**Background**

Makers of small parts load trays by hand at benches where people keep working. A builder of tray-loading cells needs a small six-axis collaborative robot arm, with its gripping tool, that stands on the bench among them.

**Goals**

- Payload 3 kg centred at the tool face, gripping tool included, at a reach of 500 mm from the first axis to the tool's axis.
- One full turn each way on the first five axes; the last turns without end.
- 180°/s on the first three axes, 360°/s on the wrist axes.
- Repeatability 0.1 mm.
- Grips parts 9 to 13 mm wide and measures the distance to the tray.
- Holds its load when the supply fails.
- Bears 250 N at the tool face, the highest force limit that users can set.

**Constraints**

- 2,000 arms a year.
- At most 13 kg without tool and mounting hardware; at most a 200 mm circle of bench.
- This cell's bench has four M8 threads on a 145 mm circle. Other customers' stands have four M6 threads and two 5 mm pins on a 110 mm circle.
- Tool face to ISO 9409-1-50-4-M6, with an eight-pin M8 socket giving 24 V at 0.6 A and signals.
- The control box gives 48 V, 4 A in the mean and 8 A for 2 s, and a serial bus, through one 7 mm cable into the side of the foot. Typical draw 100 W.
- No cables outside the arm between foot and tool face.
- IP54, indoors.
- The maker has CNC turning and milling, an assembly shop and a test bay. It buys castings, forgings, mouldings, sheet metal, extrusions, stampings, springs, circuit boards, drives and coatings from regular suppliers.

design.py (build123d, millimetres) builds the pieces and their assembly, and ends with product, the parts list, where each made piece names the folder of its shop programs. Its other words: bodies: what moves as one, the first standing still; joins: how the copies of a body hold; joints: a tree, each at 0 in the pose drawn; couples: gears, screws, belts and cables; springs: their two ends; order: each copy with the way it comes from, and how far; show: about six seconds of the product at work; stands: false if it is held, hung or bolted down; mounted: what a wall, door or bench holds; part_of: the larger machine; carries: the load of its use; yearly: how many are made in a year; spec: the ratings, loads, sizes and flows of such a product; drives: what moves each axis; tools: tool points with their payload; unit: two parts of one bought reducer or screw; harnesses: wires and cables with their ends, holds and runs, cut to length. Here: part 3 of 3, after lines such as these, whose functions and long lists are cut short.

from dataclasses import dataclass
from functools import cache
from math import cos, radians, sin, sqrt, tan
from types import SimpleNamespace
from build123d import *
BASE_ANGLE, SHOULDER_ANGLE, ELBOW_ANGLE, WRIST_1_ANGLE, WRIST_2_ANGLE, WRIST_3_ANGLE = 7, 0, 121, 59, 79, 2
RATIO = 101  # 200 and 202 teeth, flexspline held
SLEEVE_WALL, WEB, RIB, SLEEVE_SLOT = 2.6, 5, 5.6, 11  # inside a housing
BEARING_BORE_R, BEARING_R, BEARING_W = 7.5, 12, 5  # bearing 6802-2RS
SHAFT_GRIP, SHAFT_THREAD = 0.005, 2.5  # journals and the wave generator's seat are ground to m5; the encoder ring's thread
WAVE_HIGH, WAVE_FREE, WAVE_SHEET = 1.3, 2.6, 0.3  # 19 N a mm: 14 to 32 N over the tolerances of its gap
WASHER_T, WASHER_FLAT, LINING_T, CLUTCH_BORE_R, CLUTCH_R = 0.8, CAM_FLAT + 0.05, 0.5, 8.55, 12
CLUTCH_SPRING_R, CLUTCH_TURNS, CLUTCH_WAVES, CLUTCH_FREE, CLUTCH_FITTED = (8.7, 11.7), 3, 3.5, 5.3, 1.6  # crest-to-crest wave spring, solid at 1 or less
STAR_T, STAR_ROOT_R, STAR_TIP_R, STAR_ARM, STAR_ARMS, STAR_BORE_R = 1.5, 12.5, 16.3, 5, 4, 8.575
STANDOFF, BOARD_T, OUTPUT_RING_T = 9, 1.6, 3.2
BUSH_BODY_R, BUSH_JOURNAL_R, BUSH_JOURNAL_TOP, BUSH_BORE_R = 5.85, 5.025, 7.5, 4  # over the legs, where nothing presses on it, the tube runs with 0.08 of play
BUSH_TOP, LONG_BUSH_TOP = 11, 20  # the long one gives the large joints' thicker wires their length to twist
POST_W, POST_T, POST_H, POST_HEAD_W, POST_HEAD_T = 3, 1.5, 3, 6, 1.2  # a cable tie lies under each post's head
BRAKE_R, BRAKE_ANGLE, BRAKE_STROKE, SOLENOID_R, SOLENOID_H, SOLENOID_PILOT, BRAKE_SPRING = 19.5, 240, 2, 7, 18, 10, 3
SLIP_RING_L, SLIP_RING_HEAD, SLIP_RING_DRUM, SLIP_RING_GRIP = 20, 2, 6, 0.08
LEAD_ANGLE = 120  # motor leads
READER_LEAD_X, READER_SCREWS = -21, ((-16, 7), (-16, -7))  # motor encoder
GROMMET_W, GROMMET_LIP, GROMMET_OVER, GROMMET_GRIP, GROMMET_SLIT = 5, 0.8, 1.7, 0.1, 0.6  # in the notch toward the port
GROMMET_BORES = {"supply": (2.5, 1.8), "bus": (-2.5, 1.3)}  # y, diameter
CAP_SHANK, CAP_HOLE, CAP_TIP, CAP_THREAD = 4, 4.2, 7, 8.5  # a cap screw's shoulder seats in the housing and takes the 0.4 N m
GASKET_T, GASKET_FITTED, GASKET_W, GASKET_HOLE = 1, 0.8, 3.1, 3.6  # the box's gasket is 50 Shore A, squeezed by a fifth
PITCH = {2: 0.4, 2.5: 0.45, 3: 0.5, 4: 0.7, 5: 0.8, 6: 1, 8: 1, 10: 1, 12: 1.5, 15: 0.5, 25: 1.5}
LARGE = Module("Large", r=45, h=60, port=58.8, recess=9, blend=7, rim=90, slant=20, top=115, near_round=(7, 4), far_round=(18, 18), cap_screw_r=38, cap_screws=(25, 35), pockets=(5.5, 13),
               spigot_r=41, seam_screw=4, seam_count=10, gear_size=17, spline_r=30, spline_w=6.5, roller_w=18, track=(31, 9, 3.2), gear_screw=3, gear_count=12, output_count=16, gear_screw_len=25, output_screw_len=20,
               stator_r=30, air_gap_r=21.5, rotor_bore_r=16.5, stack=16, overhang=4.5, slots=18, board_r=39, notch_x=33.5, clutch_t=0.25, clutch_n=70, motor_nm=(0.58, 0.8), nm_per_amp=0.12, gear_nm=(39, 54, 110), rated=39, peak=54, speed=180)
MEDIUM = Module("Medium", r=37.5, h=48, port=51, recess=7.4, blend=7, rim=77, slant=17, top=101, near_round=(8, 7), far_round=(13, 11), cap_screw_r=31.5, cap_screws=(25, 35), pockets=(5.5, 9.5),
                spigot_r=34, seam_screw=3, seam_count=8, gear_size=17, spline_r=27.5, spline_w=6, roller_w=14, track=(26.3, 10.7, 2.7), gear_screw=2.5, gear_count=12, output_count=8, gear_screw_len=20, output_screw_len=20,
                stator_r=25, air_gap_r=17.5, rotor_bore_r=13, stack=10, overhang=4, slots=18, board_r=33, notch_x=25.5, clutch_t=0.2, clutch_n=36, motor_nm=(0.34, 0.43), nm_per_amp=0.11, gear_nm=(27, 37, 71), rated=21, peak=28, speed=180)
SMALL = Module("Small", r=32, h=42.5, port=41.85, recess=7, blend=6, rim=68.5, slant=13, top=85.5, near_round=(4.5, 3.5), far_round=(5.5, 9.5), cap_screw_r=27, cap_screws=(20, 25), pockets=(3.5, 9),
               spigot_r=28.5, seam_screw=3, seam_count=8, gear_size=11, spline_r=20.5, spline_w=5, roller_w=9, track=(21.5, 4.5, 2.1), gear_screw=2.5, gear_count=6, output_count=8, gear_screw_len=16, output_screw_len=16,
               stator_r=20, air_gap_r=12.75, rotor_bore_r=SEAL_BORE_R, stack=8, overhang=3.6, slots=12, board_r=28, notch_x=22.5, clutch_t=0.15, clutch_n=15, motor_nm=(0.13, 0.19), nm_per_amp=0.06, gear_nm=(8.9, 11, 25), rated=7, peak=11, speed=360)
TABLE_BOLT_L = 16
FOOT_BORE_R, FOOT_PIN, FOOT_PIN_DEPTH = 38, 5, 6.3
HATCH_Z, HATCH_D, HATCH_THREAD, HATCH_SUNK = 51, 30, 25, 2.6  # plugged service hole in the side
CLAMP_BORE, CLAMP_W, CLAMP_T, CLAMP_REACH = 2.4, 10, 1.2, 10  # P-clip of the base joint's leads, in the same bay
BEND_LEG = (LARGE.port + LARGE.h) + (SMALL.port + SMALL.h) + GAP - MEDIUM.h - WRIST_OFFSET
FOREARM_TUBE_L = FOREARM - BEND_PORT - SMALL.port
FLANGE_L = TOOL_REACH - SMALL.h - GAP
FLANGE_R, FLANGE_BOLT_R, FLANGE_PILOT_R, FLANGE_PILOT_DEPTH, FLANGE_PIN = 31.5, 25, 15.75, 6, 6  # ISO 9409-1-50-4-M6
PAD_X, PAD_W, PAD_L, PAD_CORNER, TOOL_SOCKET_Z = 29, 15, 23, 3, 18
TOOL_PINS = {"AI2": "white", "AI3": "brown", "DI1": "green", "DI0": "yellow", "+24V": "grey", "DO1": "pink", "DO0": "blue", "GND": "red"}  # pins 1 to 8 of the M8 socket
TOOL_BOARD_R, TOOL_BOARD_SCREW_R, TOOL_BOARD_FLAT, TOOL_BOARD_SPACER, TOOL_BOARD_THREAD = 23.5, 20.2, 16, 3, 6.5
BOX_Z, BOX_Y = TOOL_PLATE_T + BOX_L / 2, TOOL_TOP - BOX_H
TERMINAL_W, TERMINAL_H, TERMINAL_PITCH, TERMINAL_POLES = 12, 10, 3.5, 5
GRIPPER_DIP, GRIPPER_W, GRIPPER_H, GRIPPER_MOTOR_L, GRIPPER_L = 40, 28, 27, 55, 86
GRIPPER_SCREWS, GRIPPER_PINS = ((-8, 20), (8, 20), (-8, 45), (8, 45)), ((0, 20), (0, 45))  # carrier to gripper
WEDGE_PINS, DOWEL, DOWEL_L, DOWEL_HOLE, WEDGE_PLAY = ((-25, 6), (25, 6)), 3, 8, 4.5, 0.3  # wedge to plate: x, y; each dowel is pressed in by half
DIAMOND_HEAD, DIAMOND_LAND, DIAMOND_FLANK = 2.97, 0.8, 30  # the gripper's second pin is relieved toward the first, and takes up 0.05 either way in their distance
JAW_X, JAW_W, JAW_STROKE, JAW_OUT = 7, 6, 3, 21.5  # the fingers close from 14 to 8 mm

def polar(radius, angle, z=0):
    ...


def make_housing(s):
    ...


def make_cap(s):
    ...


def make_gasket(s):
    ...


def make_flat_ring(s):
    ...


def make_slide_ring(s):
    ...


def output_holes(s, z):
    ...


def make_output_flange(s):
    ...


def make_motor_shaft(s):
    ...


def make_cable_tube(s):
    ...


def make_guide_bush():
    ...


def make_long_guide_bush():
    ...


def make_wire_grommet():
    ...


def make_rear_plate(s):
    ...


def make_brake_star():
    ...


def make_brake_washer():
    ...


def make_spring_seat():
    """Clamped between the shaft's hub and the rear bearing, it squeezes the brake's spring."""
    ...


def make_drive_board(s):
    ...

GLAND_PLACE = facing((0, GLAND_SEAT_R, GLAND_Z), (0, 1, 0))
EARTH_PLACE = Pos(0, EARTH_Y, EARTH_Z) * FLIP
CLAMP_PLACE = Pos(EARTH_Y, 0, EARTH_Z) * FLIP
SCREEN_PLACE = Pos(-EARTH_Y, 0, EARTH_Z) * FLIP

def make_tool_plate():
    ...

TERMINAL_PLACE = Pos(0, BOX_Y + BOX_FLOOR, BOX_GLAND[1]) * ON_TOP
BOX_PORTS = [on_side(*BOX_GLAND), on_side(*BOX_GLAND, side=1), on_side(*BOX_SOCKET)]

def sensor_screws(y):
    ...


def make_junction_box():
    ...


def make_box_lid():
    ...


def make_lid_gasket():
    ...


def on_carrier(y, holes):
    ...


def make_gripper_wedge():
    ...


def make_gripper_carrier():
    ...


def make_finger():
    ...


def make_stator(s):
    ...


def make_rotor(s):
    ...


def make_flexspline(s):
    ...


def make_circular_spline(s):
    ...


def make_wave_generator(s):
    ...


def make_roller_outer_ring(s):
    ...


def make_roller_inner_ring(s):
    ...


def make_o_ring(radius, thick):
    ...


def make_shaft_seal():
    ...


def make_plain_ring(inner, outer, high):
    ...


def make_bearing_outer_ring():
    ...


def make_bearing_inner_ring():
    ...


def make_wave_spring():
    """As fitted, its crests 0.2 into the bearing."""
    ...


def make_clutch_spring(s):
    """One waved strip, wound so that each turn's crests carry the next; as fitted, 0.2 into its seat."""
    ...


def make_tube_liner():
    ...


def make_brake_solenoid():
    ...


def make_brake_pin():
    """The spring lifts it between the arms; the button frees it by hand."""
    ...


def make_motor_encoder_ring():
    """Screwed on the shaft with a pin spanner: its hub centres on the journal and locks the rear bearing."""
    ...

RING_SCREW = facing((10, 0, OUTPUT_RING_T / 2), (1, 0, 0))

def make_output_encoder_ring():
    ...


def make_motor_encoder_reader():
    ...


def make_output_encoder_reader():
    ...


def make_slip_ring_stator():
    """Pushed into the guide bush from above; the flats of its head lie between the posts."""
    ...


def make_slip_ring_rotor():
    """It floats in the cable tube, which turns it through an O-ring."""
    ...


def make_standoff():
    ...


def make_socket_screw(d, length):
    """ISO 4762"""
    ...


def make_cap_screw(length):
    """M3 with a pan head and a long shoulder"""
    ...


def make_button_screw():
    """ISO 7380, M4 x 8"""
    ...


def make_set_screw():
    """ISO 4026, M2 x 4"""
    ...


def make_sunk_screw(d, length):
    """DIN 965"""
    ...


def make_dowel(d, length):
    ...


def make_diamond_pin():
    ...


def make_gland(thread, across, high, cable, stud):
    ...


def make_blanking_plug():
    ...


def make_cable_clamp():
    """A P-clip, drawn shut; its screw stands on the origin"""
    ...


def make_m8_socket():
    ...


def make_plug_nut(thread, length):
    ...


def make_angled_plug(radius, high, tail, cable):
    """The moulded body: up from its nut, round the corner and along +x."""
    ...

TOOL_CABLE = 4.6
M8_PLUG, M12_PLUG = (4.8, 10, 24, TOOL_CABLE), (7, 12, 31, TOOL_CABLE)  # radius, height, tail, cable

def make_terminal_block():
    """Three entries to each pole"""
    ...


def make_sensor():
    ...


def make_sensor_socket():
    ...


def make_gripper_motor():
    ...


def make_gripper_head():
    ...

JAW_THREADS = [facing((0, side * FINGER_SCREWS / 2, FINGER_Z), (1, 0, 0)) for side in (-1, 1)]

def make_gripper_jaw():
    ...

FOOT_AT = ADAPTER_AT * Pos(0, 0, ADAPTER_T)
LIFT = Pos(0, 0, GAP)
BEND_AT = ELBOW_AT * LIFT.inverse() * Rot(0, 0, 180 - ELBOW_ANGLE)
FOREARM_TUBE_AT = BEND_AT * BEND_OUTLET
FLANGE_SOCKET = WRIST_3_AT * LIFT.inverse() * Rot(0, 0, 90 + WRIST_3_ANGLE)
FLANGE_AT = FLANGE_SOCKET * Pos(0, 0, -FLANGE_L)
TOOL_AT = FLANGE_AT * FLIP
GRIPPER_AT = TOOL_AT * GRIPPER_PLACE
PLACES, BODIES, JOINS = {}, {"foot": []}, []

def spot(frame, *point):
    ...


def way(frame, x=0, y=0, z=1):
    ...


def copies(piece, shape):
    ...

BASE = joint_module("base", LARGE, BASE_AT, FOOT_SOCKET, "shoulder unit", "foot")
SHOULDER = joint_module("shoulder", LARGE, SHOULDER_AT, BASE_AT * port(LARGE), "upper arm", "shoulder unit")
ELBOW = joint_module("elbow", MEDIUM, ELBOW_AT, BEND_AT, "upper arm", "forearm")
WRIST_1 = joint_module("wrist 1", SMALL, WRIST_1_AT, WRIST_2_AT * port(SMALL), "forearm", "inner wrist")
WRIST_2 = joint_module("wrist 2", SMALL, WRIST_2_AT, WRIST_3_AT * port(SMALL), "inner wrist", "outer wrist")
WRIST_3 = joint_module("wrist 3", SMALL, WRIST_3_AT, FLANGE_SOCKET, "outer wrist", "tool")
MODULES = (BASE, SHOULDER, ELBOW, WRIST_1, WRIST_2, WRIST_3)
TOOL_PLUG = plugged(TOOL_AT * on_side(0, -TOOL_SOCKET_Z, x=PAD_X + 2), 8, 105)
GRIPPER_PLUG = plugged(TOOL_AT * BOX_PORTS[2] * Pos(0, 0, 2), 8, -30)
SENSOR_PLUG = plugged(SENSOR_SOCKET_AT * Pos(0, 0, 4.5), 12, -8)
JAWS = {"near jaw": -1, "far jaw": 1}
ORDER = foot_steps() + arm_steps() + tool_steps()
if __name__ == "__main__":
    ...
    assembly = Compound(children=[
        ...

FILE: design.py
        *copies("Large rear plate", make_rear_plate(LARGE)),  # Large rear plate
        *copies("Large drive board", make_drive_board(LARGE)),  # Large drive board
        *copies("Large stator", make_stator(LARGE)),  # Large stator
        *copies("Large rotor", make_rotor(LARGE)),  # Large rotor
        *copies("Large flexspline", make_flexspline(LARGE)),  # Large flexspline
        *copies("Large circular spline", make_circular_spline(LARGE)),  # Large circular spline

        *copies("Large wave generator", make_wave_generator(LARGE)),  # Large wave generator
        *copies("Large roller outer ring", make_roller_outer_ring(LARGE)),  # Large roller outer ring
        *copies("Large roller inner ring", make_roller_inner_ring(LARGE)),  # Large roller inner ring
        *copies("Large O-ring", make_o_ring(LARGE.bore_r - 0.4, 1)),  # Large O-ring
        *copies("Large clutch spring", make_clutch_spring(LARGE)),  # Large clutch spring
        *copies("Medium housing", make_housing(MEDIUM)),  # Medium housing
        *copies("Medium cap", make_cap(MEDIUM)),  # Medium cap
        *copies("Medium gasket", make_gasket(MEDIUM)),  # Medium gasket
        *copies("Medium flat ring", make_flat_ring(MEDIUM)),  # Medium flat ring
        *copies("Medium slide ring", make_slide_ring(MEDIUM)),  # Medium slide ring
        *copies("Medium output flange", make_output_flange(MEDIUM)),  # Medium output flange
        *copies("Medium motor shaft", make_motor_shaft(MEDIUM)),  # Medium motor shaft
        *copies("Medium cable tube", make_cable_tube(MEDIUM)),  # Medium cable tube
        *copies("Medium rear plate", make_rear_plate(MEDIUM)),  # Medium rear plate
        *copies("Medium drive board", make_drive_board(MEDIUM)),  # Medium drive board
        *copies("Medium stator", make_stator(MEDIUM)),  # Medium stator
        *copies("Medium rotor", make_rotor(MEDIUM)),  # Medium rotor
        *copies("Medium flexspline", make_flexspline(MEDIUM)),  # Medium flexspline
        *copies("Medium circular spline", make_circular_spline(MEDIUM)),  # Medium circular spline
        *copies("Medium wave generator", make_wave_generator(MEDIUM)),  # Medium wave generator
        *copies("Medium roller outer ring", make_roller_outer_ring(MEDIUM)),  # Medium roller outer ring
        *copies("Medium roller inner ring", make_roller_inner_ring(MEDIUM)),  # Medium roller inner ring
        *copies("Medium O-ring", make_o_ring(MEDIUM.bore_r - 0.4, 1)),  # Medium O-ring
        *copies("Medium clutch spring", make_clutch_spring(MEDIUM)),  # Medium clutch spring
        *copies("Small housing", make_housing(SMALL)),  # Small housing
        *copies("Small cap", make_cap(SMALL)),  # Small cap
        *copies("Small gasket", make_gasket(SMALL)),  # Small gasket
        *copies("Small flat ring", make_flat_ring(SMALL)),  # Small flat ring
        *copies("Small slide ring", make_slide_ring(SMALL)),  # Small slide ring
        *copies("Small output flange", make_output_flange(SMALL)),  # Small output flange
        *copies("Small motor shaft", make_motor_shaft(SMALL)),  # Small motor shaft
        *copies("Small cable tube", make_cable_tube(SMALL)),  # Small cable tube
        *copies("Small rear plate", make_rear_plate(SMALL)),  # Small rear plate
        *copies("Small drive board", make_drive_board(SMALL)),  # Small drive board
        *copies("Small stator", make_stator(SMALL)),  # Small stator
        *copies("Small rotor", make_rotor(SMALL)),  # Small rotor
        *copies("Small flexspline", make_flexspline(SMALL)),  # Small flexspline
        *copies("Small circular spline", make_circular_spline(SMALL)),  # Small circular spline
        *copies("Small wave generator", make_wave_generator(SMALL)),  # Small wave generator
        *copies("Small roller outer ring", make_roller_outer_ring(SMALL)),  # Small roller outer ring
        *copies("Small roller inner ring", make_roller_inner_ring(SMALL)),  # Small roller inner ring
        *copies("Small O-ring", make_o_ring(SMALL.bore_r - 0.4, 1)),  # Small O-ring
        *copies("Small clutch spring", make_clutch_spring(SMALL)),  # Small clutch spring
        *copies("Bearing inner ring", make_bearing_inner_ring()),  # Bearing inner ring
        *copies("Bearing outer ring", make_bearing_outer_ring()),  # Bearing outer ring
        *copies("Shaft seal", make_shaft_seal()),  # Shaft seal
        *copies("Brake star", make_brake_star()),  # Brake star
        *copies("Spring seat", make_spring_seat()),  # Spring seat
        *copies("Brake solenoid", make_brake_solenoid()),  # Brake solenoid
        *copies("Brake pin", make_brake_pin()),  # Brake pin
        *copies("Motor encoder ring", make_motor_encoder_ring()),  # Motor encoder ring
        *copies("Motor encoder reader", make_motor_encoder_reader()),  # Motor encoder reader
        *copies("Output encoder reader", make_output_encoder_reader()),  # Output encoder reader
        *copies("Slip ring stator", make_slip_ring_stator()),  # Slip ring stator
        *copies("Slip ring rotor", make_slip_ring_rotor()),  # Slip ring rotor
        *copies("Standoff", make_standoff()),  # Standoff
        *copies("Bearing wave spring", make_wave_spring()),  # Bearing wave spring
        *copies("Brake washer", make_brake_washer()),  # Brake washer
        *copies("Brake lining", make_plain_ring(CLUTCH_BORE_R, CLUTCH_R, LINING_T)),  # Brake lining
        *copies("Brake pin spring", make_plain_ring(2.9, 3.2, BRAKE_SPRING)),  # Brake pin spring
        *copies("Output encoder ring", make_output_encoder_ring()),  # Output encoder ring
        *copies("Ring set screw", make_set_screw()),  # Ring set screw
        *copies("Slip ring O-ring", make_o_ring(3.75, 1.5)),  # Slip ring O-ring
        *copies("Guide bush", make_guide_bush()),  # Guide bush
        *copies("Long guide bush", make_long_guide_bush()),  # Long guide bush
        *copies("Tube liner", make_tube_liner()),  # Tube liner
        *copies("Wire grommet", make_wire_grommet()),  # Wire grommet
        *copies("Cable clamp", make_cable_clamp()),  # Cable clamp
        *copies("Cable clamp screw", make_button_screw()),  # Cable clamp screw
        *copies("Board spacer", make_plain_ring(1.35, 2.5, TOOL_BOARD_SPACER)),  # Board spacer
        *copies("Tool plate", make_tool_plate()),  # Tool plate
        *copies("Junction box", make_junction_box()),  # Junction box
        *copies("Box lid", make_box_lid()),  # Box lid
        *copies("Lid gasket", make_lid_gasket()),  # Lid gasket
        *copies("Gripper wedge", make_gripper_wedge()),  # Gripper wedge
        *copies("Gripper carrier", make_gripper_carrier()),  # Gripper carrier
        *copies("Finger", make_finger()),  # Finger
        *copies("Terminal block", make_terminal_block()),  # Terminal block
        *copies("Sensor", make_sensor()),  # Sensor
        *copies("Sensor socket", make_sensor_socket()),  # Sensor socket
        *copies("Gripper motor", make_gripper_motor()),  # Gripper motor
        *copies("Gripper head", make_gripper_head()),  # Gripper head
        *copies("Gripper jaw", make_gripper_jaw()),  # Gripper jaw
        *copies("Base gland", make_gland(12, 14, 18, 7, 7)),  # Base gland
        *copies("Blanking plug", make_blanking_plug()),  # Blanking plug
        *copies("Box gland", make_gland(8, 11, 11, TOOL_CABLE, 5)),  # Box gland
        *copies("Tool socket", make_m8_socket()),  # Tool socket
        *copies("Gripper socket", make_m8_socket()),  # Gripper socket
        *copies("M8 plug", make_angled_plug(*M8_PLUG)),  # M8 plug
        *copies("M8 plug nut", make_plug_nut(8, 8)),  # M8 plug nut
        *copies("M12 plug", make_angled_plug(*M12_PLUG)),  # M12 plug
        *copies("M12 plug nut", make_plug_nut(12, 12)),  # M12 plug nut
        *copies("Earth washer", make_plain_ring(2.15, 4, 0.8)),  # Earth washer
        *copies("Foot pin", make_dowel(FOOT_PIN, 12)),  # Foot pin
        *copies("Box pin", make_dowel(4, 10)),  # Box pin
        *copies("Tool pin", make_dowel(FLANGE_PIN, 10)),  # Tool pin
        *copies("Gripper pin", make_dowel(DOWEL, DOWEL_L)),  # Gripper pin
        *copies("Diamond pin", make_diamond_pin()),  # Diamond pin
        *copies("Sealing washer", make_plain_ring(1.4, 3.5, GASKET_T)),  # Sealing washer
        *copies("Board screw", make_socket_screw(2.5, 6)),  # Board screw
        *copies("Table bolt", make_socket_screw(8, TABLE_BOLT_L)),  # Table bolt
        *copies("Sunk screw M3x6", make_sunk_screw(3, 6)),  # Sunk screw M3x6
        *copies("Sunk screw M3x8", make_sunk_screw(3, 8)),  # Sunk screw M3x8
        *copies("Sunk screw M4x10", make_sunk_screw(4, 10)),  # Sunk screw M4x10
        *copies("Cap screw M3x20", make_cap_screw(20)),  # Cap screw M3x20
        *copies("Cap screw M3x25", make_cap_screw(25)),  # Cap screw M3x25
        *copies("Cap screw M3x35", make_cap_screw(35)),  # Cap screw M3x35
        *copies("Screw M2x6", make_socket_screw(2, 6)),  # Screw M2x6
        *copies("Screw M2.5x10", make_socket_screw(2.5, 10)),  # Screw M2.5x10
        *copies("Screw M2.5x16", make_socket_screw(2.5, 16)),  # Screw M2.5x16
        *copies("Screw M2.5x20", make_socket_screw(2.5, 20)),  # Screw M2.5x20
        *copies("Screw M3x10", make_socket_screw(3, 10)),  # Screw M3x10
        *copies("Screw M3x20", make_socket_screw(3, 20)),  # Screw M3x20
        *copies("Screw M3x25", make_socket_screw(3, 25)),  # Screw M3x25
        *copies("Screw M4x8", make_socket_screw(4, 8)),  # Screw M4x8
        *copies("Screw M4x14", make_socket_screw(4, 14)),  # Screw M4x14
        *copies("Screw M4x16", make_socket_screw(4, 16)),  # Screw M4x16
        *copies("Screw M6x12", make_socket_screw(6, 12)),  # Screw M6x12
        *copies("Screw M6x30", make_socket_screw(6, 30)),  # Screw M6x30
    ])


# ================================================================ the list of pieces
GREY, BLUE, SILVER = "#5d5f5e paint", "#8fb9da plastic", "anodised aluminium"


def made(name, material, finish):
    return {name: {"folder": name.lower().replace(" ", "_"), "material": material, "finish": finish}}


def bought(title, material, finish, grams, **more):
    return {"bought": title, "material": material, "finish": finish, "grams": grams, **more}


def threads(places, d, depth, male=False, pitch=None):
    return [{"male": male, "d": d, "pitch": pitch or PITCH[d], "from": spot(p), "to": spot(p, 0, 0, -depth)} for p in places]


def module_pieces(s, grams):
    motor = f"frameless torque motor {2 * s.stator_r} x {s.stack}, 48 V, {s.motor_nm[0]} N m at {s.amps} A, {s.motor_nm[1]} N m peak"
    gear = f"strain wave reducer, {'short ' * (s is MEDIUM)}hat component set {s.gear_size}, {RATIO} to 1, " + "{} N m mean, {} peak, {} momentary".format(*s.gear_nm)
    bearing = f"sealed, bolted crossed roller bearing {2 * s.bore_r:g} x {s.roller_w}"
    spring = f"crest-to-crest wave spring 17.4 x 23.4 x {s.clutch_t}, {CLUTCH_TURNS} turns, {CLUTCH_FREE} high when free, {s.clutch_n} N at {CLUTCH_FITTED}"
    stator, rotor, hat, spline, cam, outer, inner = grams
    n = s.name
    return {**made(f"{n} housing", "aluminium A380", GREY), **made(f"{n} cap", "PP", BLUE), **made(f"{n} gasket", "foam", "black rubber"),
            **made(f"{n} flat ring", "rubber NBR", "black rubber"), **made(f"{n} slide ring", "PTFE", "black plastic"),
            **made(f"{n} output flange", "aluminium 7075-T6", "aluminium"), **made(f"{n} motor shaft", "steel C45", "steel"),
            **made(f"{n} cable tube", "aluminium 6061-T6", "aluminium"), **made(f"{n} rear plate", "aluminium 6061-T6", "aluminium"), **made(f"{n} drive board", "FR4", "green"),
            f"{n} stator": bought(motor, "laminated silicon steel, copper windings", "copper", stator),
            f"{n} rotor": bought(motor, "steel ring with neodymium magnets", "nickel", rotor),
            f"{n} flexspline": bought(gear, "alloy steel", "bright steel", hat),
            f"{n} circular spline": bought(gear, "ductile iron", "grey steel", spline),
            f"{n} wave generator": bought(gear, "bearing steel", "bright steel", cam),
            f"{n} roller outer ring": bought(bearing, "bearing steel", "ground steel", outer),
            f"{n} roller inner ring": bought(bearing, "bearing steel", "ground steel", inner, threads=threads(output_holes(s, s.z_roller), s.gear_screw, 6.5)),
            f"{n} clutch spring": bought(spring, "stainless spring steel 17-7PH", "stainless steel", round(4.9 * s.clutch_t, 1), flexible=True),
            f"{n} O-ring": bought(f"O-ring {2 * s.bore_r - 2:g} x 1, NBR 70", "rubber NBR", "black rubber", 0.2)}


HERE = [Location()]
SOLENOID = "flanged tubular push solenoid 14 x 18, 96 ohm, 1.5 W holding, pulled in at 48 V, with brake pin and return spring"  # 700 ampere-turns for 50 ms give 1.8 N across the open gap
MOTOR_ENCODER, OUTPUT_ENCODER = "magnetic encoder ring and reader 22, bore 15, 8192 steps, 3.3 V", "magnetic encoder ring and reader 20, bore 10, absolute 18 bit, 3.3 V"
SLIP_RING, SENSOR, GRIPPER = "capsule slip ring 8 x 26, 4 ways, 48 V, 2 A", "optical distance sensor 24 V, 1.5 W, M12", "electric parallel gripper actuator 24 V, 40 N, 2 x 3 mm"
M8_CORD, M12_CORD = "angled M8 plug, moulded on its cable", "angled M12 plug, moulded on its cable"
SOCKET_SCREWS = ("M2x6", "M2.5x10", "M2.5x16", "M2.5x20", "M3x10", "M3x20", "M3x25", "M4x8", "M4x14", "M4x16", "M6x12", "M6x30")  # class 12.9, with medium threadlocker but for the two earth screws
M8_THREADS = threads(HERE, 8, 5, True) + threads([Pos(0, 0, 7)], 8, 5.5, True)

PIECES = {
    **module_pieces(LARGE, (179, 77, 44, 62, 58, 270, 212)), **module_pieces(MEDIUM, (96, 37, 31, 40, 50, 120, 92)), **module_pieces(SMALL, (60, 20, 22, 25, 13, 72, 53)),
    **made("Adapter plate", "aluminium 6061-T6", SILVER), **made("Foot", "aluminium 6061-T6", SILVER), **made("Upper arm tube", "aluminium 6061-T6", SILVER),
    **made("Forearm tube", "aluminium 6061-T6", SILVER), **made("Elbow bend", "aluminium A356", GREY), **made("Tool flange", "aluminium 6061-T6", SILVER),
    **made("Tool board", "FR4", "green"), **made("Brake star", "steel C45", "steel"), **made("Brake washer", "stainless steel 430", "stainless steel"),
    **made("Spring seat", "steel C45", "steel"), **made("Guide bush", "acetal (POM)", "white plastic"), **made("Long guide bush", "acetal (POM)", "white plastic"),
    **made("Wire grommet", "rubber NBR", "black rubber"),
    **made("Tool plate", "aluminium 6061-T6", SILVER), **made("Junction box", "aluminium 6061-T6", SILVER), **made("Box lid", "aluminium 5052-H32", SILVER), **made("Lid gasket", "rubber NBR", "black rubber"),
    **made("Gripper wedge", "aluminium 6063-T6", SILVER), **made("Gripper carrier", "aluminium 6063-T6", SILVER), **made("Finger", "aluminium 7075-T6", SILVER),
    "Bearing inner ring": {"bought": "BEARING 6802"}, "Bearing outer ring": {"bought": "BEARING 6802"},
    "Bearing wave spring": bought(f"wave spring washer 20.5 x 23.6 x {WAVE_SHEET}, {WAVE_FREE} high when free, for a 24 mm bore, 25 N", "spring steel", "bright steel", 0.25, flexible=True),
    "Shaft seal": bought("rotary shaft seal 18 x 26 x 4, type A, nbr", "rubber NBR", "black rubber", 2),
    "Brake lining": bought("dry friction washer 17 x 24 x 0.5, friction 0.4", "resin-bonded friction lining", "#4a4038 plastic", 0.2),
    "Tube liner": bought("flanged plain bush 8 x 9 x 5.5, flange 13, plastic", "acetal (POM)", "grey plastic", 0.15),
    "Brake solenoid": bought(SOLENOID, "steel, copper wire", "zinc steel", 19),
    "Brake pin": bought(SOLENOID, "hardened steel", "steel", 7),
    "Brake pin spring": bought(SOLENOID, "spring steel", "steel", 0.06, flexible=True),
    "Motor encoder ring": bought(MOTOR_ENCODER, "steel with a magnetic rim", "blackened steel", 4, threads=threads([Pos(0, 0, 3)], 2 * BEARING_BORE_R, SHAFT_THREAD - 0.5)),
    "Motor encoder reader": bought(MOTOR_ENCODER, "PBT-GF30", "black plastic", 1.5),
    "Output encoder ring": bought(OUTPUT_ENCODER, "steel with a magnetic face", "blackened steel", 5.5, threads=threads([RING_SCREW], 2, 5)),
    "Output encoder reader": bought(OUTPUT_ENCODER, "epoxy, tinned copper", "black plastic", 0.2),
    "Slip ring stator": bought(SLIP_RING, "brass, gold contacts", "black plastic", 4),
    "Slip ring rotor": bought(SLIP_RING, "brass, gold contacts", "brass", 2),
    "Slip ring O-ring": {"bought": "ORING 6x1.5"}, "Ring set screw": {"bought": "ISO4026 M2x4"}, "Cable clamp screw": {"bought": "ISO7380 M4x8"},
    "Cable clamp": bought(f"nylon P-clip for a {CLAMP_BORE} mm bundle, M4", "PA6", "white plastic", 0.5),
    "Board spacer": bought("nylon spacer sleeve M2.5 x 3", "PA6", "white plastic", 0.05),
    "Standoff": bought(f"male-female hexagon standoff M2.5 x {STANDOFF} + 4, 5 across flats, brass", "brass", "brass", 1.6, threads=threads(HERE, 2.5, 4, True) + threads([Pos(0, 0, STANDOFF)], 2.5, 5.5)),
    "Board screw": {"bought": "ISO4762 M2.5x6"}, "Table bolt": {"bought": f"ISO4762 M8x{TABLE_BOLT_L}", "finish": "zinc steel", "hosted": True},
    "Foot pin": {"bought": "ISO2338 5x12"}, "Box pin": {"bought": "ISO2338 4x10"}, "Tool pin": {"bought": "ISO2338 6x10"}, "Gripper pin": {"bought": f"ISO2338 {DOWEL}x{DOWEL_L}"},
    "Diamond pin": bought(f"diamond locating pin, shank {DOWEL} m6, head {DIAMOND_HEAD}, {DOWEL_L} long", "hardened steel", "steel", 0.4),
    "Sealing washer": bought("sealing washer 2.8 x 7 x 1, NBR 90", "rubber NBR", "black rubber", 0.05),
    "Earth washer": bought("serrated lock washer DIN 6798 A 4.3", "spring steel", "zinc steel", 0.2),
    **{f"Screw {size}": {"bought": f"ISO4762 {size}", "finish": "zinc steel"} for size in SOCKET_SCREWS},
    **{f"Cap screw M3x{n}": bought(f"pan head shoulder screw M3 x {n}, shoulder {CAP_SHANK} x {n - CAP_TIP}, T10, stainless", "stainless steel 304", "stainless steel", round(0.1 * n, 1),
                                   threads=threads([Pos(0, 0, CAP_TIP - n)], 3, CAP_TIP, True)) for n in (20, 25, 35)},
    **{f"Sunk screw M{d}x{n}": bought(f"countersunk screw M{d} x {n}, T{10 * d - 20}, precoated", "bolt steel", "zinc steel", grams, threads=threads([Pos(0, 0, -d / 2)], d, n - d / 2, True)) for d, n, grams in ((3, 6, 0.4), (3, 8, 0.5), (4, 10, 1.1))},
    "Base gland": bought("brass cable gland M12 x 1.5 with O-ring, for 7 mm cable", "brass", "nickel", 14, threads=threads(HERE, 12, 7, True)),
    "Blanking plug": bought("blanking plug M25 x 1.5 with O-ring", "PA6", "black plastic", 4, threads=threads(HERE, HATCH_THREAD, 6, True)),
    "Box gland": bought("brass cable gland M8 x 1 with O-ring, for 5 mm cable", "brass", "nickel", 5, threads=threads(HERE, 8, 5, True)),
    "Tool socket": bought("circular connector M8, 8 pins, panel, with leads, 30 V, 1.5 A", "brass", "nickel", 4, threads=M8_THREADS),
    "Gripper socket": bought("circular connector M8, 4 pins, panel, with leads, 30 V, 3 A", "brass", "nickel", 4, threads=M8_THREADS),
    "M8 plug": bought(M8_CORD, "PA6", "#3f9a55 plastic", 4), "M8 plug nut": bought(M8_CORD, "brass", "nickel", 2.5, threads=threads([Pos(0, 0, 5)], 8, 5)),
    "M12 plug": bought(M12_CORD, "PA6", "black plastic", 8), "M12 plug nut": bought(M12_CORD, "brass", "nickel", 8, threads=threads([Pos(0, 0, 5)], 12, 5, pitch=1)),
    "Terminal block": bought("push-in terminal block, 5 poles, 3.5 pitch, 160 V, 6 A, self-adhesive", "PA6", "grey plastic", 4),
    "Sensor": bought(SENSOR, "zinc", "#85878a paint", 70, threads=threads(sensor_screws(BOX_Y), 3, 6)),
    "Sensor socket": bought(SENSOR, "PBT-GF30", "#a3202a plastic", 3, threads=threads([Pos(0, 0, 9.5)], 12, 5.5, True, 1)),
    "Gripper motor": bought(GRIPPER, "aluminium", "#8c1620 paint", 85, threads=threads(on_carrier(GRIPPER_H / 2, GRIPPER_SCREWS), 3, 6.5)),
    "Gripper head": bought(GRIPPER, "aluminium", "black paint", 50),
    "Gripper jaw": bought(GRIPPER, "hardened steel", "blackened steel", 12, threads=threads(JAW_THREADS, 2, JAW_W / 2)),
}


# ================================================================ axes
def axis_joints(m, stands_at):
    """The axis, one turn each way from its zero (or endless), its motor, the friction clutch of its brake star, and its brake pin."""
    parent, child = (m.output, m.case) if m.s is LARGE else (m.case, m.output)
    line = {"type": "hinge", "at": spot(m.at, 0, 0, m.s.z_roller + m.s.track[1]), "axis": way(m.at)}
    travel = {} if stands_at is None else {"range": [-360 - stands_at, 360 - stands_at]}  # the controller's; folded past 150 degrees, the elbow brings the wrist against the shoulder
    return [{"name": m.name, "on": parent, "moves": child, **line, **travel},
            {"name": f"{m.name} rotor", "on": m.case, "moves": f"{m.name} rotor", **line},
            {"name": f"{m.name} clutch", "on": f"{m.name} rotor", "moves": f"{m.name} brake star", **line, "at": spot(m.at, 0, 0, m.s.z_star + STAR_T / 2), "holds_by": m.clutch},
            {"name": f"{m.name} brake", "type": "slide", "on": m.case, "moves": f"{m.name} brake pin", "at": spot(m.brake_at), "axis": way(m.at), "range": [0, BRAKE_STROKE]}]


TABLE_BOLTS = [name for name in PLACES if name.startswith("Table bolt")]

# ================================================================ wiring but for the tool's cables
# Rails: 48 V from the control box, looped from board to board (red and black), and the RS-485 bus (white and black), a twisted pair all the way.
#   The box gives 4 A in the mean and 8 A for 2 s, and its controller plans the moves of all six drives within that; its chopper takes the braking energy.
#   Its 5 A slow fuse guards every link: AWG22 bears 6.6 A, and the wrists' two AWG26 to a pole 5.3 A on contacts of 6 A. Wrist 3's board fuses the slip ring and the tool with 0.75 A (F1).
#   A wrist takes 1.7 A at its rated torque and full speed. With tool and brake coils, two such take 3.9 A, without end, and all three 5.7 A, for the 2 s that cross their range.
#   Each drive board makes 12 V for its gate drivers, and 3.3 V. The tool board makes 12 or 24 V, 0.6 A and 3.3 V, and ends the bus with 120 ohms.
# On each drive board: J1, J2 supply; J3, J4 bus; J5 motor, from three half bridges (6.7, 3.9 or 3.2 A peak); J6 brake solenoid; J7 motor encoder.
#   A second processor checks position, speed and current, and can cut the gate drivers and the brake coil by itself.
#   The output encoder, whose reader is soldered under the board, only tells which motor turn it is (3.6 degrees each); the position comes from the motor encoder and its index.
#   Whole turns of a joint are stored when its brake sets.
# Tool: the M8 socket's cable ends in the junction box; outputs DO0 and DO1 open and shut the gripper, input AI2 reads the distance sensor.
# Stop: the buttons and contactors are in the control box. The motors brake the arm, then the 48 V is cut; under 41 V every brake pin springs between the arms of its star.
# Supply and bus cross a joint side by side, each tied under the head of its own post of the guide bush, and gripped by the grommet or the foot's clamp on the other side.
#   They are tied with the joint at its zero. Their fine-stranded PTFE wires bear a turn each way in 121 (AWG22), 91 (AWG26) and 82 mm (AWG28).
FEED_AMPS, FLEX = 4, "PTFE flex"
FEEDS = {"base": ("AWG22", FEED_AMPS), "shoulder": ("AWG22", FEED_AMPS), "elbow": ("AWG22", FEED_AMPS), "wrist 1": ("AWG26", FEED_AMPS / 2), "wrist 2": ("AWG26", FEED_AMPS / 2), "wrist 3": ("AWG26", 1.1),
         "tool": ("AWG28", 0.4)}  # amps in each wire
SIGNAL = ("AWG28", 0.05)
POWER, BUS = {"+48V": "red", "GND": "black"}, {"BUS_A": "white", "BUS_B": "black"}
FUSED = {"+48V_OUT>+48V": "red", "GND": "black"}
PHASES, COIL = {"U": "yellow", "V": "red", "W": "blue"}, {"+48V": "red", "BRAKE": "blue"}
TRACKS = {"+3V3": "red", "GND": "black", "ENC_A": "green", "ENC_B": "yellow", "ENC_Z": "white"}
CAPTIVE = {"fitted_in_place": True, "keyed": "red housing and header"}  # a supply link stays in its cable tube, and unplugs at its other end
FOOT_PLUGS = {"supply": ("Micro-Fit 2", 32.5, 11, 30), "bus": ("SL 2", 34.5, 19, 33)}  # radius, height and length to the clamp, just inside the open underside
TAILS = {LARGE: {"J1": 24, "J2": 38, "J3": 24, "J4": 25, "J5": 60, "J6": 20, "J7": 22},  # free lengths from each plug to its hold or unit
         MEDIUM: {"J1": 24, "J2": 33, "J3": 21, "J4": 22, "J5": 60, "J6": 20, "J7": 22},
         SMALL: {"J1": 23, "J2": 23, "J3": 19, "J4": 23, "J5": 50, "J6": 18, "J7": 22}}
SPANS = {"base": 222, "shoulder": 154, "elbow": 234, "wrist 1": 338, "wrist 2": 118, "wrist 3": 118}  # from hold to hold
WOUND = {"base": 0, "shoulder": SHOULDER_ANGLE, "elbow": 180 - ELBOW_ANGLE, "wrist 1": WRIST_1_ANGLE - 180, "wrist 2": WRIST_2_ANGLE - 180}  # supply and bus round each other, along a cable tube


def on_board(board, ref, **more):
    return {"board": board, "ref": ref, **more}


def wire_end(copy, by, at, out=(0, 0, 1), **more):
    return {"on": copy, "by": by, "at": spot(at), "out": way(at, *out), "row": way(at, 0, 1, 0), **more}


def wires(nets, first, second, size, amps, insulation="silicone", pin=1, abreast=1):
    cores = [core for core in nets.items() for _ in range(abreast)]
    return [[net, f"{first}.{pin + k}", f"{second}.{1 + k}", f"{size} {insulation} {colour}", amps] for k, (net, colour) in enumerate(cores)]


def link_wires(line, m, first, second):
    """The supply or the bus that leads to a module."""
    return wires(BUS, first, second, *SIGNAL, FLEX) if line == "bus" else wires(POWER, first, second, *FEEDS[m.name], FLEX, abreast=2 if m.s is SMALL else 1)


def link_run(line, *via, sleeved=False):
    return {"via": list(via), **({"cover": "twisted"} if line == "bus" else {"cover": "sleeve"} if sleeved else {})}


def over_board(m, x, y, high):
    return spot(m.at, x, y, m.s.z_board + high)


def board_side(m, ref, hold, points, over=(), **more):
    """One end of a link: its plug, the tail to its hold, and the way on from there."""
    return SimpleNamespace(plug=on_board(m.board, ref, **more), tail=[TAILS[m.s][ref], *over], hold={**hold, "along": way(m.at)}, points=points)


def along_axis(m, line):
    (y, bore), s, (ref, more) = GROMMET_BORES[line], m.s, ("J3", {}) if line == "bus" else ("J1", CAPTIVE)
    side, radius = y / abs(y), BUSH_BORE_R - bore / 2 - 0.2
    tie = {"tie": m.bush, "at": over_board(m, 0, side * radius, s.bush_top + POST_H / 2)}
    over_post = over_board(m, 1.5, side * BUSH_BODY_R, s.bush_top + POST_H + POST_HEAD_T + 2)
    down_tube = [spot(m.at, *polar(radius - 0.4, 90 * side + k / 4 * WOUND[m.name], s.z_board + k / 4 * (s.z_face - s.z_board))) for k in range(5)]
    return board_side(m, ref, tie, down_tube, [over_post], **more)


def through_port(m, line):
    s, x, y = m.s, m.s.notch_x + GROMMET_W / 2, GROMMET_BORES[line][0] * (-1 if m.s is LARGE else 1)
    grip = {"by": m.grommet, "after": m.grommet, "at": over_board(m, x, y, BOARD_T / 2)}
    return board_side(m, "J4" if line == "bus" else "J2", grip, [spot(m.at, max(x, s.stator_r + SLEEVE_WALL + 2), y, s.z_plate + 3), spot(m.at, s.r + 1, y, s.h)])


def module_harnesses(m):
    s, size = m.s, "AWG26" if m.s is SMALL else "AWG22"
    leads = {"motor": (m.stator, m.at * Rot(0, 0, LEAD_ANGLE) * Pos(s.lead_r, 0, s.z_leads - 0.4), "J5", PHASES, size, s.amps, [over_board(m, *polar(s.lead_r, LEAD_ANGLE, 5))]),
             "brake": (m.brake[0], m.brake_at * Pos(SOLENOID_R - 1.7, 0, SOLENOID_H), "J6", COIL, "AWG30", 0.13, []),
             "encoder": (m.reader, m.at * Pos(READER_LEAD_X, 0, s.z_deck + 4), "J7", TRACKS, "AWG30", 0.02, [over_board(m, READER_LEAD_X, 0, 4)])}
    return [{"name": f"{m.name} {unit} leads", "after": m.closed, "ends": {"unit": wire_end(copy, "lead", at), "board": on_board(m.board, ref, fitted_in_place=unit == "motor")},
             "runs": [["unit", TAILS[s][ref], *points, "board"]], "wires": wires(nets, "unit", "board", gauge, amps)}
            for unit, (copy, at, ref, nets, gauge, amps, points) in leads.items()]


def link_harnesses(a, b):
    """Supply and bus from one board to the next; a module is entered and left through its port or along its axis."""
    for line in GROMMET_BORES:
        first, last = (through_port if a.s is LARGE else along_axis)(a, line), (along_axis if b.s is LARGE else through_port)(b, line)
        between = through_forearm(GROMMET_BORES[line][0]) if a is ELBOW else []
        yield {"name": f"{b.name} {line}", "after": f"@{b.name}", "ends": {"from": first.plug, "to": last.plug}, "holds": {"in": first.hold, "out": last.hold},
               "runs": [link_run(line, "in", SPANS[b.name], *first.points, *between, *last.points[::-1], "out", sleeved=a.case == b.case),
                        link_run(line, "in", *first.tail, "from"), link_run(line, "out", *last.tail, "to")], "wires": link_wires(line, b, "from", "to")}


def through_forearm(y):
    return [spot(BEND_AT, 2, y, -20), spot(BEND_AT, 24, y, 2 - BEND_LEG), spot(FOREARM_TUBE_AT, 0, y, FOREARM_TUBE_L / 2)]

def foot_harnesses():
    """The robot cable from the control box. Its jacket ends inside the foot, where earth and screen go under their screws, and supply and bus plug into the base joint's leads beside their clamp."""
    gland, foot = FOOT_AT * GLAND_PLACE, lambda *p: spot(FOOT_AT, *p)
    lug = lambda place, *out: {"on": "Foot-1", "by": "ring M4", "at": spot(FOOT_AT * place), "out": way(FOOT_AT, *out), "row": [0, 0, -1], "after": "Base gland-1"}

    def half(line, side, **more):
        by, radius, z, _ = FOOT_PLUGS[line]
        at = FOOT_AT * Rot(0, 0, 240) * Pos(radius, 0, z)
        return {"on": "Foot-1", "by": by, "at": spot(at), "out": way(at, 0, -side, 0), "row": [0, 0, 1], **more}

    nets = POWER | BUS | {"PE": "green-yellow", "SCREEN": "grey"}  # the screen's drain wire is sleeved
    cores = [[net, str(k + 1), str(k + 1), colour + " 0.14 mm2" * (net in BUS), FEED_AMPS * (net in POWER)] for k, (net, colour) in enumerate(nets.items())]
    yield {"name": "robot cable", "after": "Screw M4x8-1",
           "ends": {"box": {"by": "open", "at": spot(gland, 0, 0, 70), "out": way(gland, z=-1)},  # it goes on for 6 m
                    "jacket": {"by": "strip", "at": spot(gland, 0, 0, -26), "along": way(gland, z=-1)}, **{line: half(line, -1, fitted_in_place=True) for line in FOOT_PLUGS},
                    "earth": lug(EARTH_PLACE, 0, 1, 0), "screen": lug(SCREEN_PLACE, -1, 0, 0)},
           "holds": {"gland": {"by": "Base gland-1", "at": spot(gland, 0, 0, 8), "along": way(gland, z=-1)}},
           "runs": [["box", 62, "gland", 34, "jacket"], ["jacket", 70, "earth"], ["jacket", 54, "screen"],
                    *[link_run(line, "jacket", 85, foot(6, 0, z + 3), foot(6, -24, z + 2), line) for line, (_, _, z, _) in FOOT_PLUGS.items()]],
           "cables": [{"kind": "3x0.75 + 2x0.14 screened twisted pair robot cable", "d": 7, "from": "box", "to": "jacket", "cores": cores}],
           "wires": [*wires(POWER, "jacket", "supply", "0.75 mm2", FEED_AMPS), *wires(BUS, "jacket", "bus", "0.14 mm2", 0.05, pin=3),
                     ["PE", "jacket.5", "earth.1", "0.75 mm2 green-yellow"], ["SCREEN", "jacket.6", "screen.1", "0.75 mm2 grey"]]}
    clamp = {"by": "Cable clamp-1", "after": "Cable clamp screw-1", "at": spot(FOOT_AT * CLAMP_PLACE, CLAMP_REACH, 0, CLAMP_T - CLAMP_BORE / 2), "along": way(FOOT_AT, 0, 1, 0)}
    leads = {"name": "base leads", "after": "@base", "ends": {}, "holds": {"clamp": clamp}, "runs": [], "wires": []}
    for line, (*_, tail) in FOOT_PLUGS.items():
        base, tie, plug = along_axis(BASE, line), f"{line} tie", f"{line} plug"
        leads["ends"] |= {line: half(line, 1, mates=f"robot cable.{line}"), plug: base.plug}
        leads["holds"][tie] = base.hold
        leads["runs"].append(link_run(line, line, tail, "clamp", SPANS["base"], foot(-27, 17, 22), foot(-6, 5, 58), *base.points[::-1], tie, *base.tail, plug))
        leads["wires"] += link_wires(line, BASE, line, plug)
    yield leads


def flange_harnesses():
    m, flange = WRIST_3, lambda *p: spot(FLANGE_AT, *p)
    seat = m.s.z_board + BUSH_TOP
    top, rotor = m.at * Pos(0, 0, seat + SLIP_RING_HEAD) * Rot(0, 0, 90), FLANGE_SOCKET * LIFT * Pos(0, 0, seat - SLIP_RING_L - SLIP_RING_DRUM)
    return [{"name": "slip ring, fixed leads", "after": "@slip ring", "ends": {"board": on_board(m.board, "J3"), "ring": wire_end("Slip ring stator-1", "lead", top)},
             "runs": [["board", 20, "ring"]], "wires": wires(BUS | FUSED, "board", "ring", *FEEDS["tool"])},
            {"name": "slip ring, turning leads", "after": "@wrist 3",
             "ends": {"ring": wire_end("Slip ring rotor-1", "lead", rotor, (0, 0, -1)), "board": on_board("Tool board-1", "J1", fitted_in_place=True)},
             "runs": [["ring", 102, flange(0, 0, FLANGE_L - 4), flange(-2, 10, 28), flange(10, 14, 27), "board"]], "wires": wires(BUS | POWER, "ring", "board", *FEEDS["tool"])},
            {"name": "tool socket leads", "after": "Tool board-1",
             "ends": {"socket": wire_end("Tool socket-1", "lead", FLANGE_AT * Pos(5 - PAD_X, 0, TOOL_SOCKET_Z), (1, 0, 0)), "board": on_board("Tool board-1", "J2", fitted_in_place=True)},
             "runs": [["socket", 28, flange(-12, 0, 27), "board"]], "wires": wires(TOOL_PINS, "socket", "board", "AWG30", 0.6)}]


def tool_harnesses():
    tool, (near, far, socket) = lambda *p: spot(TOOL_AT, *p), [TOOL_AT * place for place in BOX_PORTS]
    gripper, sensor = {"+24V": "brown", "DO0": "white", "GND": "blue", "DO1": "black"}, {"+24V": "brown", "AI2": "white", "GND": "blue"}
    poles, pin = [*gripper, "AI2"], lambda nets, net: list(nets).index(net) + 1
    plug = lambda on, p, by: {"on": on, "drawn": p.name, "by": by, "at": spot(p.outlet), "out": way(p.outlet, 1, 0, 0)}
    terminals = lambda x, z, out: wire_end("Terminal block-1", "spring", TOOL_AT * TERMINAL_PLACE * Pos(x, 0, z), out, pitch=TERMINAL_PITCH)
    cable = lambda colour, a, b, nets: {"kind": f"{len(nets)}x0.14 {colour} flex cable", "d": TOOL_CABLE, "from": a, "to": b,
                                        "cores": [[net, str(pin(nets, net)), str(pin(nets, net)), core, 0.4] for net, core in nets.items()]}
    to_block = lambda end, nets: [[net, f"{end}.{pin(nets, net)}", f"block.{pin(poles, net)}", f"0.14 mm2 {core}", 0.4] for net, core in nets.items() if net in poles]

    def cord(name, colour, nets, start, run, gland, at, side):
        return {"name": name, "after": "M12 plug-1", "cables": [cable(colour, "plug", "jacket", nets)], "wires": to_block("jacket", nets),
                "ends": {"plug": start, "jacket": {"by": "strip", "at": spot(at, 0, 0, -6), "along": way(at, z=-1), "body": "tool"}, "block": terminals(side * TERMINAL_W / 2, TERMINAL_H - 3, (side, 0, 0))},
                "holds": {"gland": {"by": gland, "at": spot(at, 0, 0, 5), "along": way(at, z=-1)}},
                "runs": [["plug", *run, "gland", 11, "jacket"], ["jacket", 17, "block"]]}

    return [cord("tool cable", "black", TOOL_PINS, plug("Tool socket-1", TOOL_PLUG, "M8 8"), [215, tool(-28, -46, -6), tool(24, -42, -2), tool(52, -5, 20), tool(60, 26, 38)], "Box gland-2", far, 1),
            cord("sensor cable", "grey", sensor, plug("Sensor socket-1", SENSOR_PLUG, "M12 4"), [92, tool(-62, 22, 16), tool(-56, 37, 30)], "Box gland-1", near, -1),
            {"name": "gripper socket leads", "after": "M12 plug-1", "wires": to_block("socket", gripper), "runs": [["socket", 41, tool(-8, 55, 52), "block"]],
             "ends": {"socket": wire_end("Gripper socket-1", "lead", socket * Pos(0, 0, -5), (0, 0, -1)), "block": terminals(0, TERMINAL_H, (0, 0, 1))}},
            {"name": "gripper cable", "after": GRIPPER_PLUG.name, "cables": [cable("black", "box", "gripper", gripper)],
             "ends": {"box": plug("Gripper socket-1", GRIPPER_PLUG, "M8 4"), "gripper": wire_end("Gripper motor-1", "lead", GRIPPER_AT * Pos(GRIPPER_W / 2, -6, 12), (1, 0, 0))},
             "runs": [["box", 218, tool(-50, 42, 15), tool(-47, 13, 15), tool(-22, 20, 24), tool(24, 23, 26), tool(42, 2, 28), "gripper"]]}]


HARNESSES = [*foot_harnesses(), *link_harnesses(BASE, SHOULDER), *link_harnesses(SHOULDER, ELBOW), *link_harnesses(ELBOW, WRIST_1),
             *link_harnesses(WRIST_1, WRIST_2), *link_harnesses(WRIST_2, WRIST_3), *[h for m in MODULES for h in module_harnesses(m)], *flange_harnesses(), *tool_harnesses()]

product = {
    "name": "Six-axis collaborative robot arm, 3 kg",
    "yearly": 2000,
    "pieces": PIECES,
    "bodies": BODIES,
    "joins": JOINS,
    "joints": [*[joint for m, angle in zip(MODULES, (0, -SHOULDER_ANGLE, -ELBOW_ANGLE, WRIST_1_ANGLE, WRIST_2_ANGLE, None)) for joint in axis_joints(m, angle)],
               *[{"name": jaw, "type": "slide", "on": "tool", "moves": jaw, "at": spot(GRIPPER_AT, side * JAW_X, 0, GRIPPER_L - 5), "axis": way(GRIPPER_AT, -side, 0, 0), "range": [0, JAW_STROKE]} for jaw, side in JAWS.items()]],
    "couples": [{"follows": f"{m.name} rotor", "drive": m.name, "ratio": -RATIO if m.s is LARGE else RATIO, "between": m.gear, "unit": True} for m in MODULES],
    "drives": [*[{"joint": m.name, "by": [m.stator, m.rotor], "rated": m.s.rated, "peak": m.s.peak, "speed": m.s.speed, "brake": True} for m in MODULES],
               *[{"joint": f"{m.name} brake", "by": m.brake[:2], "rated": 1.5, "peak": 1.8, "speed": 100} for m in MODULES],  # a solenoid only frees its pin, and the spring sets it
               *[{"joint": jaw, "by": ["Gripper head-1", f"Gripper jaw-{k + 1}"], "rated": 20, "peak": 20, "speed": 30} for k, jaw in enumerate(JAWS)]],  # one motor moves both jaws together
    "springs": [{"copy": m.brake[2], "from": [m.case, spot(m.brake_at, 0, 0, SOLENOID_H)], "to": [f"{m.name} brake pin", spot(m.brake_at, 0, 0, SOLENOID_H + BRAKE_SPRING)]} for m in MODULES],
    "tools": [{"on": "Tool flange-1", "at": spot(TOOL_AT), "payload_kg": 3}],
    "carries": [{"on": ["Tool flange-1"], "newtons": 30}],
    "harnesses": HARNESSES,
    "order": ORDER,
    "stands": False,
    "mounted": ["Adapter plate-1", *TABLE_BOLTS],
    "part_of": "tray loading cell",
    "show": [{"move": {"shoulder": -28, "elbow": 8, "wrist 1": -20}, "seconds": 1.2},
             {"move": {"near jaw": JAW_STROKE, "far jaw": JAW_STROKE}, "seconds": 0.3},
             {"move": {"shoulder": 12, "elbow": 35, "wrist 1": 25, "wrist 2": -60, "wrist 3": 180}, "seconds": 1.5},
             {"move": {"base": 85, "shoulder": -28, "elbow": 8, "wrist 1": -20, "wrist 2": 25, "wrist 3": 360}, "seconds": 1.8},
             {"move": {"near jaw": 0, "far jaw": 0}, "seconds": 0.3},
             {"move": {"base": 0, "shoulder": 0, "elbow": 0, "wrist 1": 0, "wrist 2": 0}, "seconds": 1.4}],
    "spec": {"grams": 11000 + 700 + 700,  # the arm, and my estimates for the adapter plate and the tool
             "volts": 48, "watts": 100, "ip": 54, "mates": [["Tool flange-1", "PCD 50"], ["Foot-1", "PCD 110"]],
             "loads": [{"on": "Tool flange-1", "newtons": 250, "way": [0, 0, -1], "at": spot(TOOL_AT)},  # the highest force limit that can be set
                       *[{"joint": m.name, "newton_metres": m.s.peak} for m in MODULES]]},
}
